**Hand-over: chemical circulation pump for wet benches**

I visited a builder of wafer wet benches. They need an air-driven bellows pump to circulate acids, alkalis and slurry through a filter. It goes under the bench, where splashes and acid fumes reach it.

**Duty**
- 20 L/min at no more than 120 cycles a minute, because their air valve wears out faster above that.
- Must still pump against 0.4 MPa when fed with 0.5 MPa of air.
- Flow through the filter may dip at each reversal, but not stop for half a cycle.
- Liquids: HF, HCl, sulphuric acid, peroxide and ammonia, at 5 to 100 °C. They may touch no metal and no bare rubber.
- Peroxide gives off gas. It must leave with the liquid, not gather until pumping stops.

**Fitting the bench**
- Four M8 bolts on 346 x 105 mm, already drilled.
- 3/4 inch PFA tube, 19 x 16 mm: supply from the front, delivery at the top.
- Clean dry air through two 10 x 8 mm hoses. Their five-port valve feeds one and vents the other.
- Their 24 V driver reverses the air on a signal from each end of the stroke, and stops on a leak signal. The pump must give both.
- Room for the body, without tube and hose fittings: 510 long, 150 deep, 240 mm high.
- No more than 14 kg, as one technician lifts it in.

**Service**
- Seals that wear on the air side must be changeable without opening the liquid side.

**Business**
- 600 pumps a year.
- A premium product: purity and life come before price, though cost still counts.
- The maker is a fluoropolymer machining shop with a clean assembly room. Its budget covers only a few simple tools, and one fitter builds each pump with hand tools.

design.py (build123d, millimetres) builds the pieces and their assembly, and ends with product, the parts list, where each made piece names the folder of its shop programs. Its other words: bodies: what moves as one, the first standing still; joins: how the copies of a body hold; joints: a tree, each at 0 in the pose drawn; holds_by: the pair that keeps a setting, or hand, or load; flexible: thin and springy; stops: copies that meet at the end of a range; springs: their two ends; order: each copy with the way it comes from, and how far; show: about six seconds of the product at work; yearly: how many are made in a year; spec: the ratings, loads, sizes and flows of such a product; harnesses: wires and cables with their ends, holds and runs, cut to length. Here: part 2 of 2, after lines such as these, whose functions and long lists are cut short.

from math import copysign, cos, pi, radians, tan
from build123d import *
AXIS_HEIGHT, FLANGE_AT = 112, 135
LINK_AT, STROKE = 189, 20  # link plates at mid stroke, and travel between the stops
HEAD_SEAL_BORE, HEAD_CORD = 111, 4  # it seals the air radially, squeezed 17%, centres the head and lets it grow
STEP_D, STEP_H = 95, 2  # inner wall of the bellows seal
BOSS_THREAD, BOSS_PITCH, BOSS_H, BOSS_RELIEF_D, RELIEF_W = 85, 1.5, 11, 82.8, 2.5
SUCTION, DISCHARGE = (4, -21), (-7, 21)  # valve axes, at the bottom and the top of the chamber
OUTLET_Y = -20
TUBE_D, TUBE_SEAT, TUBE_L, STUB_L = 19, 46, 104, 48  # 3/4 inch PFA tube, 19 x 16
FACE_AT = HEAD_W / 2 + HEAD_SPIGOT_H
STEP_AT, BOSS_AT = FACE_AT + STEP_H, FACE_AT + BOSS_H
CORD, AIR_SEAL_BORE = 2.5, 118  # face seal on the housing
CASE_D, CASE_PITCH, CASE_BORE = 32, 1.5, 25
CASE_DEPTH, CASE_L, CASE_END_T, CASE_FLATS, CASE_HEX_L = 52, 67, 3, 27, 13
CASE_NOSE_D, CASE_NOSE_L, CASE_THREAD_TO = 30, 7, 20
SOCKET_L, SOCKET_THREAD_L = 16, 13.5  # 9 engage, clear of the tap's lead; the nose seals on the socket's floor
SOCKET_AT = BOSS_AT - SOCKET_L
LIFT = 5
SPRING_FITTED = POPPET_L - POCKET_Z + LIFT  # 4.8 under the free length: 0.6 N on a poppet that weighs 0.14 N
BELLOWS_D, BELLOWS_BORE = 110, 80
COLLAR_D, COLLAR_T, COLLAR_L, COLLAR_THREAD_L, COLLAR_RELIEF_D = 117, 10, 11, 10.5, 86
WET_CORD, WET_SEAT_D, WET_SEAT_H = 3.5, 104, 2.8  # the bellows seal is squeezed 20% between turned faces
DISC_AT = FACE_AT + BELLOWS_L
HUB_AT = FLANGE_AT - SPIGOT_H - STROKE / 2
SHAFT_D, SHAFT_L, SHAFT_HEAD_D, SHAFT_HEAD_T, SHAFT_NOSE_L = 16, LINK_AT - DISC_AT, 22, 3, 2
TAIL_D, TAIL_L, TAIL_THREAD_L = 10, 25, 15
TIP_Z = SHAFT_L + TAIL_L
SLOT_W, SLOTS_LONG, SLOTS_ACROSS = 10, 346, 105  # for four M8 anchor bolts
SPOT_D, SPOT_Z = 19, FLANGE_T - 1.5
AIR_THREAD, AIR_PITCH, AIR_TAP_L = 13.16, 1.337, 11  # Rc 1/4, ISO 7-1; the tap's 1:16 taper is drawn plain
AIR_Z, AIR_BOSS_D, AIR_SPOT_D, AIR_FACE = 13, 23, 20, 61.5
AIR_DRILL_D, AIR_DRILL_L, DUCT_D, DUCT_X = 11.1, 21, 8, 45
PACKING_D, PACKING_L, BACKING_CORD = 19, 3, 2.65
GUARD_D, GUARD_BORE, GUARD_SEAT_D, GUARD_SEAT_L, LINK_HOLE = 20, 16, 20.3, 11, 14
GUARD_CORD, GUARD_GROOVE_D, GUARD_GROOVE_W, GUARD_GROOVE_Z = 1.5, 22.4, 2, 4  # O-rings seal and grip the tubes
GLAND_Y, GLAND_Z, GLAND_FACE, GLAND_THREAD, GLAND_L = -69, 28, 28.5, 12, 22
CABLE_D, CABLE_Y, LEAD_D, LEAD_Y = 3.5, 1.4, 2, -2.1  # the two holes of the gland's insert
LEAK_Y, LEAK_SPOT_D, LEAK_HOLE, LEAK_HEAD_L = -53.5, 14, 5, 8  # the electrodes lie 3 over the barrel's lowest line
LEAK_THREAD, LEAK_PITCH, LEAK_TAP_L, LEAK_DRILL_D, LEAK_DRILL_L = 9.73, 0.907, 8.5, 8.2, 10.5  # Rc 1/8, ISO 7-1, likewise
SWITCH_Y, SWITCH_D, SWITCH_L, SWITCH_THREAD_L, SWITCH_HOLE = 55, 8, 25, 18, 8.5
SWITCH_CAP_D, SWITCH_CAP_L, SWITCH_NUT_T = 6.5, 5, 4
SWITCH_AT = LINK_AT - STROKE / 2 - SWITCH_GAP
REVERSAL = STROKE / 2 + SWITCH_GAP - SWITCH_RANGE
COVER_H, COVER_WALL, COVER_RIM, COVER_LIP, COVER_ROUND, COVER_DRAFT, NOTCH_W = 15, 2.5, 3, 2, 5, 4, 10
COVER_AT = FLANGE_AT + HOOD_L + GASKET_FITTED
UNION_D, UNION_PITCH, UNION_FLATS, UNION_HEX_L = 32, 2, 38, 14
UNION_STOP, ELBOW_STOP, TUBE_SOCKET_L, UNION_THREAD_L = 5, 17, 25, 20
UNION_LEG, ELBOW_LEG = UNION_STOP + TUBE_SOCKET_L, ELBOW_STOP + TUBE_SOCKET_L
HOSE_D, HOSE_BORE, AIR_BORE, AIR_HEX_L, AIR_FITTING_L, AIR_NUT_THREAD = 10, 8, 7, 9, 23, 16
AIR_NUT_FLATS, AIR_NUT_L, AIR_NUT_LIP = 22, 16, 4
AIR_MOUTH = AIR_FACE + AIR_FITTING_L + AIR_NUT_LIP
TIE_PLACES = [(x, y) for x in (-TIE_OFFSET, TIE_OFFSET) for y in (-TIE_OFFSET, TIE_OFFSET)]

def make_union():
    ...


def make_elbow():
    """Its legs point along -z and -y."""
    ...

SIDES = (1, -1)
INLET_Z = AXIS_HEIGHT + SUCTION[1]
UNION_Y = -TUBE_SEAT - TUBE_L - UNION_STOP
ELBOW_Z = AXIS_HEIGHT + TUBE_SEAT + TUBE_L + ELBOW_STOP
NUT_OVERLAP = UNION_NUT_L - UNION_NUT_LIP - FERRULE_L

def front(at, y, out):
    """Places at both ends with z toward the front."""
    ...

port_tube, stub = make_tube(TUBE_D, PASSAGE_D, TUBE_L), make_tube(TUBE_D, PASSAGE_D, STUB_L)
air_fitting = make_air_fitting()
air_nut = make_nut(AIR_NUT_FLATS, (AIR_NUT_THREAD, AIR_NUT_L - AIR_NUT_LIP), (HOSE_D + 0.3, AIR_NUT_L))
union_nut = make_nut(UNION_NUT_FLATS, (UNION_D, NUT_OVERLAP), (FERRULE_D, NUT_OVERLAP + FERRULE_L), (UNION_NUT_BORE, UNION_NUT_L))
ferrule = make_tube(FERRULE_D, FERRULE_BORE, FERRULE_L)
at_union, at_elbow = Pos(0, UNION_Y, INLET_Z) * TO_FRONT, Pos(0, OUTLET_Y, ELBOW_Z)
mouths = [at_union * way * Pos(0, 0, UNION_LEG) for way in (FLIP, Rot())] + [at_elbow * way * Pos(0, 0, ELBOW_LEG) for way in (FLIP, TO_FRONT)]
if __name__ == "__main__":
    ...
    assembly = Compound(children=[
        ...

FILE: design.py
        *[p * air_fitting for p in front(FLANGE_AT + AIR_Z, 0, AIR_FACE)],  # Air fitting
        *[p * air_nut for p in front(FLANGE_AT + AIR_Z, 0, AIR_MOUTH - AIR_NUT_L)],  # Air nut
        at_union * make_union(),  # Union-1
        at_elbow * make_elbow(),  # Elbow-1
        *[p * ferrule for p in mouths],  # Ferrule
        *[p * Pos(0, 0, -NUT_OVERLAP) * union_nut for p in mouths],  # Union nut
        at_union * Pos(0, 0, UNION_STOP) * stub,  # Tube stub-1
    ])


def copies(piece, count, side=0):
    """All copies of a piece, or the half of them that lies at one end."""
    names = [f"{piece}-{n + 1}" for n in range(count)]
    return {0: names, 1: names[:count // 2], -1: names[count // 2:]}[side]


def made(piece, material, finish, **more):
    return {piece: {"folder": piece.lower().replace(" ", "_"), "material": material, "finish": finish, **more}}


def thread(male, d, pitch, start, stop):
    """start and stop are points, or heights on z."""
    start, stop = [p if isinstance(p, tuple) else (0, 0, p) for p in (start, stop)]
    return {"male": male, "d": d, "pitch": pitch, "from": start, "to": stop}


def fitting(name, grams, *threads):
    return {"bought": name, "material": "PFA", "finish": MILKY, "grams": grams, "threads": threads}


def put(names, way, travel):
    return {"put": [names] if isinstance(names, str) else names, "from": way, "travel": travel}


def wet_end_steps(n, side):
    """Valves, bellows, shaft and barrel of one end."""
    out, rings = (side, 0, 0), copies("Half ring", 4, side)
    valves = [f"Poppet-{n}", f"Valve spring-{n}", f"Valve case-{n}", f"Valve spring-{n + 2}", f"Poppet-{n + 2}", f"Valve case-{n + 2}"]
    shaft = [{"put": [f"Pump shaft-{n}"]}, put(f"Shaft plate-{n}", out, 110), put(f"Shaft circlip-{n}", out, 100)]
    return [*[put(name, out, 80) for name in valves], put(f"Head seal-{n}", out, 80), put(f"Bellows seal-{n}", out, 80),
            put(f"Bellows-{n}", out, 80), put(rings[0], UP, 70), put(rings[1], DOWN, 70),
            {"group": f"shaft {n}", "steps": shaft}, put(f"@shaft {n}", out, 20),
            put(copies("Plate washer", 12, side), out, 25), put(copies("Plate screw", 12, side), out, 25),
            put(f"Barrel-{n}", out, 220)]


def housing_steps(n, side):
    """The switch is set to a gauge on its bracket, and the housing fitted out on the bench, before it slides over its shaft."""
    out, inward, screws = (side, 0, 0), (-side, 0, 0), {1: (1, 2, 5, 6), -1: (3, 4, 7, 8)}[side]
    switch = [{"put": [f"Proximity switch-{n}"]}, put(f"Switch nut-{n}", out, 20),
              put(f"Switch bracket-{n}", out, 30), put(f"Switch nut-{n + 2}", out, 20)]
    housing = [{"put": [HOUSINGS[side]]}, put(f"Guide bush-{n}", inward, 25), put(f"Circlip-{n}", inward, 10),
               put(f"Air seal-{n}", inward, 10), put(f"Backing ring-{n}", out, 70), put(f"Shaft seal-{n}", out, 70),
               put(f"Seal retainer-{n}", out, 70), put(f"@switch {n}", out, 70),
               *[put([f"{piece}-{k}" for k in screws], out, 80) for piece in ("Retainer washer", "Retainer screw")],
               put(f"Leak sensor-{n}", out, 90), put(f"Cable gland-{n}", FRONT, 50), put(copies("Guard seal", 4, side), inward, 20)]
    return [{"group": f"switch {n}", "steps": switch}, {"group": f"housing {n}", "steps": housing}, put(f"@housing {n}", out, 100)]


def guard_steps(n):
    """A guard tube takes its two bushes, then stands in the right housing, held by the O-ring."""
    tube = [{"put": [f"Guard tube-{n}"]}, put(f"Rod bush-{n}", RIGHT, 15), put(f"Rod bush-{n + 2}", LEFT, 15)]
    return [{"group": f"guard {n}", "steps": tube}, put(f"@guard {n}", LEFT, 300)]


def link_steps(n, side):
    """Link plate, cover and air fitting of one end."""
    out = (side, 0, 0)
    return [put(f"Link plate-{n}", out, 40), put(copies("Link washer", 4, side), out, 30),
            put([*copies("Link bolt", 4, side), f"Shaft nut-{n}"], out, 50),
            put(f"Cover gasket-{n}", out, 20), put(f"End cover-{n}", out, 20), put(copies("Cover screw", 12, side), out, 30),
            put(f"Air fitting-{n}", FRONT, 20), put(f"Air nut-{n}", FRONT, 20)]


# Each "paint" is a baked fluoropolymer coat
BROWN, WHITE, MILKY, TUBING, STEEL = "#38211f paint", "#eeeee8 plastic", "#dde1e0 plastic", "#b9c6d6 plastic", "stainless steel"
UP, DOWN, FRONT, RIGHT, LEFT = (0, 0, 1), (0, 0, -1), (0, -1, 0), (1, 0, 0), (-1, 0, 0)
ENDS = list(enumerate(SIDES, 1))
HOUSINGS = {1: "Right housing-1", -1: "Left housing-1"}
# Each valve: copy number, name, side, axis, and the way it lifts (1 is outward)
VALVES = [(1, "right suction", 1, SUCTION, 1), (2, "left suction", -1, SUCTION, 1),
          (3, "right discharge", 1, DISCHARGE, -1), (4, "left discharge", -1, DISCHARGE, -1)]
TO_RIGHT = {"right suction": LIFT, "left discharge": LIFT, "left suction": 0, "right discharge": 0}
TO_LEFT = {name: LIFT - lift for name, lift in TO_RIGHT.items()}
SHUT = dict.fromkeys(TO_RIGHT, 0)


def on_valve(side, axis, way, back):
    """A point on a valve's axis, that far back from the fixed seat of its spring."""
    return (side * (SOCKET_AT + CASE_DEPTH * (way > 0) - way * back), axis[0], AXIS_HEIGHT + axis[1])


def harnesses(n, side):
    """Switch cable, leak sensor lead and air hose of one end; all three go on to the driver and valve outside."""
    name, gland_x, air_x = HOUSINGS[side].split()[0], side * (FLANGE_AT + GLAND_Z), side * (FLANGE_AT + AIR_Z)
    switch_x, leak_x = side * (SWITCH_AT - (SWITCH_L + SWITCH_THREAD_L) / 2), side * (FLANGE_AT + SPOT_Z + LEAK_HEAD_L)
    cable, lead = [[(x, y, CABLE_D / 2) for x, y in paths[side]] for paths in (CABLE_PATHS, LEAD_PATHS)]
    cable_hole, lead_hole = [{"gland": {"by": f"Cable gland-{n}", "at": (gland_x, -GLAND_FACE - GLAND_L / 2, AXIS_HEIGHT + GLAND_Y + y),
                                        "along": FRONT}} for y in (CABLE_Y, LEAD_Y)]
    past_shaft = [(switch_x, -19, AXIS_HEIGHT), (switch_x + side * 4, -11, AXIS_HEIGHT - 45)]
    return [
        {"name": f"{name} switch cable", "after": f"@housing {n}",
         "ends": {"switch": {"on": f"Proximity switch-{n}", "by": "lead", "at": (switch_x, 0, AXIS_HEIGHT + SWITCH_Y - SWITCH_D / 2), "out": DOWN},
                  "driver": {"by": "strip", "at": cable[-1], "along": RIGHT}},  # flying lead, stripped for the driver's terminals
         "holds": cable_hole,
         "runs": [["switch", 150, *past_shaft, "gland", CABLE_LENGTHS[side], (gland_x - 8, -68, 34), *cable[:-1], "driver"]],
         "cables": [{"kind": "3x0.14 black cable", "d": CABLE_D, "from": "switch", "to": "driver",
                     "cores": [["+24V", "1", "1", "brown", 0.02], ["0V", "2", "2", "blue", 0.02], [f"END{n}", "3", "3", "black", 0.01]]}]},
        {"name": f"{name} leak lead", "after": f"@housing {n}",
         "ends": {"sensor": {"on": f"Leak sensor-{n}", "by": "lead", "at": (leak_x, 0, AXIS_HEIGHT + LEAK_Y), "out": (side, 0, 0)},
                  "driver": {"by": "strip", "at": lead[-1], "along": RIGHT}},
         "holds": lead_hole,
         "runs": [["sensor", 51, "gland", LEAD_LENGTHS[side], (gland_x - 4, -62, 28), *lead[:-1], "driver"]],
         "cables": [{"kind": "2x0.08 black PTFE cable", "d": LEAD_D, "from": "sensor", "to": "driver",
                     "cores": [[f"LEAK{n}", "1", "1", "white", 0.005], ["0V", "2", "2", "black", 0.005]]}]},
        {"name": f"{name} air hose",
         "ends": {"pump": {"on": f"Air fitting-{n}", "by": "fitting", "at": (air_x, AIR_NUT_LIP - AIR_MOUTH, AXIS_HEIGHT), "out": FRONT},
                  "valve": {"by": "open", "at": (air_x - 15, -AIR_MOUTH - 42, AXIS_HEIGHT - 1), "out": (0.6, 0.8, 0)}},
         "runs": [["pump", 50, "valve"]],
         "cables": [{"kind": f"white PFA hose {HOSE_D}x{HOSE_BORE}", "d": HOSE_D, "from": "pump", "to": "valve"}]},
    ]


CABLE_PATHS = {1: [(115, -74), (60, -72), (-80, -78), (-195, -97), (-255, -148), (-300, -160)],
               -1: [(-215, -70), (-250, -60), (-320, -56)]}
LEAD_PATHS = {1: [(135, -100), (50, -112), (-50, -106), (-150, -112), (-235, -158), (-300, -172)],
              -1: [(-215, -72), (-260, -90), (-320, -104)]}
CABLE_LENGTHS, LEAD_LENGTHS = {1: 530, -1: 195}, {1: 535, -1: 195}
LINKAGE = {"Half ring": 4, "Shaft plate": 2, "Plate washer": 12, "Plate screw": 12, "Pump shaft": 2, "Shaft circlip": 2, "Shaft nut": 2,
           "Link rod": 2, "Link plate": 2, "Link washer": 4, "Link bolt": 4}
WETTED = {"Pump head": 1, "Port tube": 2, "Bellows": 2, "Bellows seal": 2, "Valve case": 4, "Poppet": 4, "Valve spring": 4,
          "Union": 1, "Elbow": 1, "Tube stub": 1}
INLET, OUTLET = (0, UNION_Y - UNION_STOP - STUB_L + 3, INLET_Z), (0, OUTLET_Y - ELBOW_LEG + 3, ELBOW_Z)
AIR_BAR, LIQUID_BAR = 5, 4.5
THRUST = round(AIR_BAR / 10 * pi / 4 * (((BELLOWS_D + BELLOWS_BORE) / 2) ** 2 - SHAFT_D ** 2))  # newtons of one bellows at full air pressure

product = {
    "name": "Air-driven PTFE/PFA double-bellows pump, 20 L/min",
    "yearly": 600,
    "pieces": {
        **made("Pump head", "PTFE", WHITE, threads=[  # modified, weldable grade
            *[thread(True, BOSS_THREAD, BOSS_PITCH, s * (STEP_AT + RELIEF_W), s * BOSS_AT) for s in SIDES],
            *[thread(False, CASE_D, CASE_PITCH, (*axis, s * (BOSS_AT - SOCKET_THREAD_L)), (*axis, s * BOSS_AT))
              for s in SIDES for axis in (SUCTION, DISCHARGE)]]),
        **made("Port tube", "PFA", TUBING),
        **made("Tube stub", "PFA", "clear"),
        **made("Valve case", "PTFE", WHITE, threads=[thread(True, CASE_D, CASE_PITCH, CASE_NOSE_L, CASE_THREAD_TO)]),
        **made("Poppet", "PTFE", WHITE),
        **made("Valve spring", "PTFE", WHITE, flexible=True),
        **made("Bellows", "PTFE", WHITE, threads=[thread(False, BOSS_THREAD, BOSS_PITCH, WET_SEAT_H, COLLAR_THREAD_L)]),
        **made("Half ring", "stainless steel 304", STEEL),
        **made("Shaft plate", "aluminium 6061-T6", "aluminium"),
        **made("Pump shaft", "stainless steel 304", STEEL, threads=[thread(True, TAIL_D, 1.5, TIP_Z - TAIL_THREAD_L, TIP_Z)]),
        **made("Barrel", "aluminium 6061-T6", BROWN),
        **made("Right housing", "aluminium A356", BROWN),
        **made("Left housing", "aluminium A356", BROWN),
        **made("Guide bush", "PTFE", "dark grey plastic"),  # carbon-filled grade
        **made("Rod bush", "PTFE", WHITE),
        **made("Seal retainer", "stainless steel 304", STEEL),
        **made("Switch bracket", "stainless steel 304", STEEL),
        **made("Guard tube", "aluminium 6061-T6", BROWN),
        **made("Tie rod", "stainless steel 304", STEEL),
        **made("Rod sleeve", "PFA", TUBING),
        **made("Link rod", "stainless steel 304", STEEL),
        **made("Link plate", "structural steel S355", "nickel"),
        **made("End cover", "PP", "black plastic"),
        **made("Cover gasket", "foam", "black rubber"),  # closed-cell EPDM
        "Head seal": {"bought": f"ORING {HEAD_SEAL_BORE}x{HEAD_CORD}", "material": "rubber FKM"},
        "Bellows seal": {"bought": f"PFA-encapsulated O-ring {STEP_D} x {WET_CORD}", "material": "rubber FKM"},  # only its PFA jacket is wetted
        "Guard seal": {"bought": f"ORING {GUARD_D}x{GUARD_CORD}", "material": "rubber FKM"},
        "Air seal": {"bought": f"ORING {AIR_SEAL_BORE}x{CORD}", "material": "rubber FKM"},
        "Backing ring": {"bought": f"ORING {PACKING_D}x{BACKING_CORD}", "material": "rubber FKM"},
        "Shaft seal": {"bought": "filled PTFE rod seal ring 16 x 19 x 3", "material": "PTFE", "finish": "dark grey plastic", "grams": 0.5,
                       "flexible": True},
        **{name: {"bought": f"circlip {size}", "material": "stainless spring steel 301", "finish": STEEL, "flexible": True}
           for name, size in {"Circlip": "DIN 472 26 x 1.2", "Shaft circlip": "DIN 471 16 x 1"}.items()},
        **{name: {"bought": size, "material": "stainless steel 304", "finish": STEEL} for name, size in {
            "Plate screw": "ISO7380 M4x16", "Plate washer": "spring washer DIN 127 size 4",
            "Retainer screw": "ISO4762 M4x10", "Retainer washer": "spring washer DIN 127 size 4",
            "Link bolt": "ISO4762 M6x25", "Link washer": "spring washer DIN 127 size 6",
            "Shaft nut": "ISO7040 M10"}.items()},
        "Switch nut": {"bought": "thin nut ISO 8675 M8 x 1", "material": "stainless steel 304", "finish": STEEL,
                       "threads": [thread(False, SWITCH_D, 1, 0, SWITCH_NUT_T)]},
        **{name: {"bought": size, "material": "stainless steel 304", "finish": "#262c34 paint"} for name, size in {
            "Washer": "plain washer 8.4 x 18 x 1.6", "Cap nut": "DIN1587 M8", "Cover screw": "ISO7045 M4x12"}.items()},
        "Spring washer": {"bought": "six disc spring washers DIN 2093 18 x 8.2 x 1, three pairs in series, free height 7.5",
                          "material": "stainless spring steel 301", "finish": "#262c34 paint"},
        "Cable gland": {"bought": "GLAND M12", "finish": "black plastic"},  # with a two-hole insert
        "Proximity switch": {"bought": "inductive proximity switch M8 x 1, 6 mm, 24 V 0.25 W, side lead", "material": "stainless steel 303",
                             "finish": STEEL, "grams": 8, "threads": [thread(True, SWITCH_D, 1, -SWITCH_CAP_L, -SWITCH_THREAD_L)]},
        "Leak sensor": {"bought": "two-electrode leak sensor R 1/8 taper, 24 V 0.1 W, 10 bar", "material": "PVDF", "finish": "black plastic",
                        "grams": 3, "threads": [thread(True, LEAK_THREAD, LEAK_PITCH, 0, 2 - LEAK_TAP_L)]},
        "Air fitting": fitting("PFA male connector R 1/4 for 10 mm tube", 8, thread(True, AIR_THREAD, AIR_PITCH, 0, 2 - AIR_TAP_L),
                               thread(True, AIR_NUT_THREAD, 1.5, AIR_HEX_L, AIR_FITTING_L)),
        "Air nut": fitting("PFA gripper nut for 10 mm tube", 8, thread(False, AIR_NUT_THREAD, 1.5, 0, AIR_NUT_L - AIR_NUT_LIP)),
        "Union": fitting("PFA straight union for 3/4 inch tube", 80,
                         *[thread(True, UNION_D, UNION_PITCH, s * UNION_LEG, s * (UNION_LEG - UNION_THREAD_L)) for s in SIDES]),
        "Elbow": fitting("PFA union elbow for 3/4 inch tube", 120, thread(True, UNION_D, UNION_PITCH, -ELBOW_LEG, UNION_THREAD_L - ELBOW_LEG),
                         thread(True, UNION_D, UNION_PITCH, (0, -ELBOW_LEG, 0), (0, UNION_THREAD_L - ELBOW_LEG, 0))),
        "Ferrule": {**fitting("PFA gripper ring for 3/4 inch tube", 0.7), "flexible": True},
        "Union nut": fitting("PFA union nut for 3/4 inch tube", 36, thread(False, UNION_D, UNION_PITCH, 0, NUT_OVERLAP)),
    },
    "bodies": {
        "frame": ["Pump head-1"],
        "linkage": [name for piece, count in LINKAGE.items() for name in copies(piece, count)],
        **{name: [f"Poppet-{n}"] for n, name, *_ in VALVES},
    },
    "joins": [
        *[[f"Port tube-{n}", "Pump head-1", "weld"] for n in (1, 2)],  # PFA is fused to PTFE at about 350 C
        *[[f"Guide bush-{n}", HOUSINGS[side], "press"] for n, side in ENDS],
        *[[bush, tube, "press"] for bush, tube in zip(copies("Rod bush", 4), 2 * copies("Guard tube", 2))],
        # The union nuts squeeze these rings onto the tubes
        ["Ferrule-1", "Port tube-1", "clamp"], ["Ferrule-2", "Tube stub-1", "clamp"], ["Ferrule-3", "Port tube-2", "clamp"],
    ],
    "joints": [
        {"name": "stroke", "type": "slide", "on": "frame", "moves": "linkage", "at": (FLANGE_AT, 0, AXIS_HEIGHT), "axis": RIGHT,
         "range": [-STROKE / 2, STROKE / 2], "holds_by": "load"},  # the air moves it, and the switches reverse it short of the stops
        *[{"name": name, "type": "slide", "on": "frame", "moves": name, "at": on_valve(side, axis, way, SPRING_FITTED),
           "axis": (side * way, 0, 0), "range": [0, LIFT]} for n, name, side, axis, way in VALVES],
    ],
    "stops": [
        *[{"joint": "stroke", "at": side * STROKE / 2, "between": [f"Shaft plate-{n}", HOUSINGS[side]]} for n, side in ENDS],
        *[{"joint": name, "at": lift, "between": [f"Poppet-{n}", stop]} for n, name, side, axis, way in VALVES
          for lift, stop in zip((0, LIFT), ("Pump head-1", f"Valve case-{n}")[::way])],
    ],
    "springs": [
        # The bellows stretch between head and linkage and are relaxed at mid stroke; each is returned by the other
        *[{"copy": f"Bellows-{n}", "from": ["frame", (side * FACE_AT, 0, AXIS_HEIGHT)], "to": ["linkage", (side * DISC_AT, 0, AXIS_HEIGHT)]}
          for n, side in ENDS],
        *[{"copy": f"Valve spring-{n}", "from": ["frame", on_valve(*valve, 0)], "to": [name, on_valve(*valve, SPRING_FITTED)]}
          for n, name, *valve in VALVES],
    ],
    "order": [
        {"put": ["Pump head-1"]}, put("Port tube-1", FRONT, 30), put("Port tube-2", UP, 30),
        *wet_end_steps(1, 1), *wet_end_steps(2, -1),
        *housing_steps(1, 1), *guard_steps(1), *guard_steps(2), *housing_steps(2, -1),
        *[put(f"Rod sleeve-{n}", (0, x, y), 40) for n, (x, y) in enumerate(TIE_PLACES, 1)], put(copies("Tie rod", 4), RIGHT, 400),
        *[put(copies(piece, 8, side), (side, 0, 0), 70) for piece in ("Washer", "Spring washer", "Cap nut") for side in SIDES],
        put(copies("Link rod", 2), RIGHT, 420), *link_steps(1, 1), *link_steps(2, -1),
        *[put(name, FRONT, 50) for name in ("Union nut-1", "Ferrule-1", "Union-1", "Tube stub-1", "Ferrule-2", "Union nut-2")],
        *[put(name, UP, 50) for name in ("Union nut-3", "Ferrule-3", "Elbow-1")], put("Ferrule-4", FRONT, 10), put("Union nut-4", FRONT, 30),
    ],
    "harnesses": [*harnesses(1, 1), *harnesses(2, -1)],
    "spec": {
        "size": [2 * (COVER_AT + COVER_H), None, None], "bar": AIR_BAR,
        "range_c": [5, 100],  # of the liquid; hot PFA tube and PTFE folds bear less than the full pressure
        "grams": 11500, "volts": 24, "watts": 0.7,  # the sensors' supply and its fuse are in the driver outside
        "wetted": [name for piece, count in WETTED.items() for name in copies(piece, count)], "meets": ["HF", "HCl", "H2SO4", "H2O2", "NH4OH"],
        "mates": [["Port tube-1", "tube 19.05", (0, -TUBE_SEAT - TUBE_L, INLET_Z), FRONT],
                  ["Port tube-2", "tube 19.05", (0, OUTLET_Y, ELBOW_Z - ELBOW_STOP), UP],
                  *[[HOUSINGS[side], "Rc1/4", (side * (FLANGE_AT + AIR_Z), -AIR_FACE, AXIS_HEIGHT), FRONT] for side in SIDES],
                  *[[HOUSINGS[side], f"foot slots {SLOT_W} on {SLOTS_LONG} x {SLOTS_ACROSS}"] for side in SIDES]],
        "flows": [*[{"of": "acid", "bar": LIQUID_BAR, "in": INLET, "out": OUTLET, "shut": SHUT,
                     "open": {f"{hand} suction": LIFT, f"{hand} discharge": LIFT}} for hand in ("right", "left")],  # the two open in turn
                  *[{"of": "air", "bar": AIR_BAR, "in": (side * (FLANGE_AT + AIR_Z), 3 - AIR_FACE - AIR_FITTING_L, AXIS_HEIGHT),
                     "out": (side * (HUB_AT + STROKE / 4), -DUCT_X, AXIS_HEIGHT)} for side in SIDES]],
        "loads": [*[{"in": f"Barrel-{n}", "bar": AIR_BAR} for n, _ in ENDS], {"in": "Pump head-1", "bar": LIQUID_BAR},
                  {"in": "Port tube-2", "bar": LIQUID_BAR}, {"joint": "stroke", "newtons": THRUST}],
        "work": [{"drive": "stroke", "by": "fluid", "out": "stroke", "travel": STROKE, "rated": THRUST}],
    },
    "show": [
        {"move": TO_RIGHT, "seconds": 0.2}, {"move": {"stroke": REVERSAL}, "seconds": 0.7},
        {"move": TO_LEFT, "seconds": 0.2}, {"move": {"stroke": -REVERSAL}, "seconds": 1.4},
        {"move": TO_RIGHT, "seconds": 0.2}, {"move": {"stroke": REVERSAL}, "seconds": 1.4},
        {"move": TO_LEFT, "seconds": 0.2}, {"move": {"stroke": -REVERSAL}, "seconds": 1.4},
    ],
}
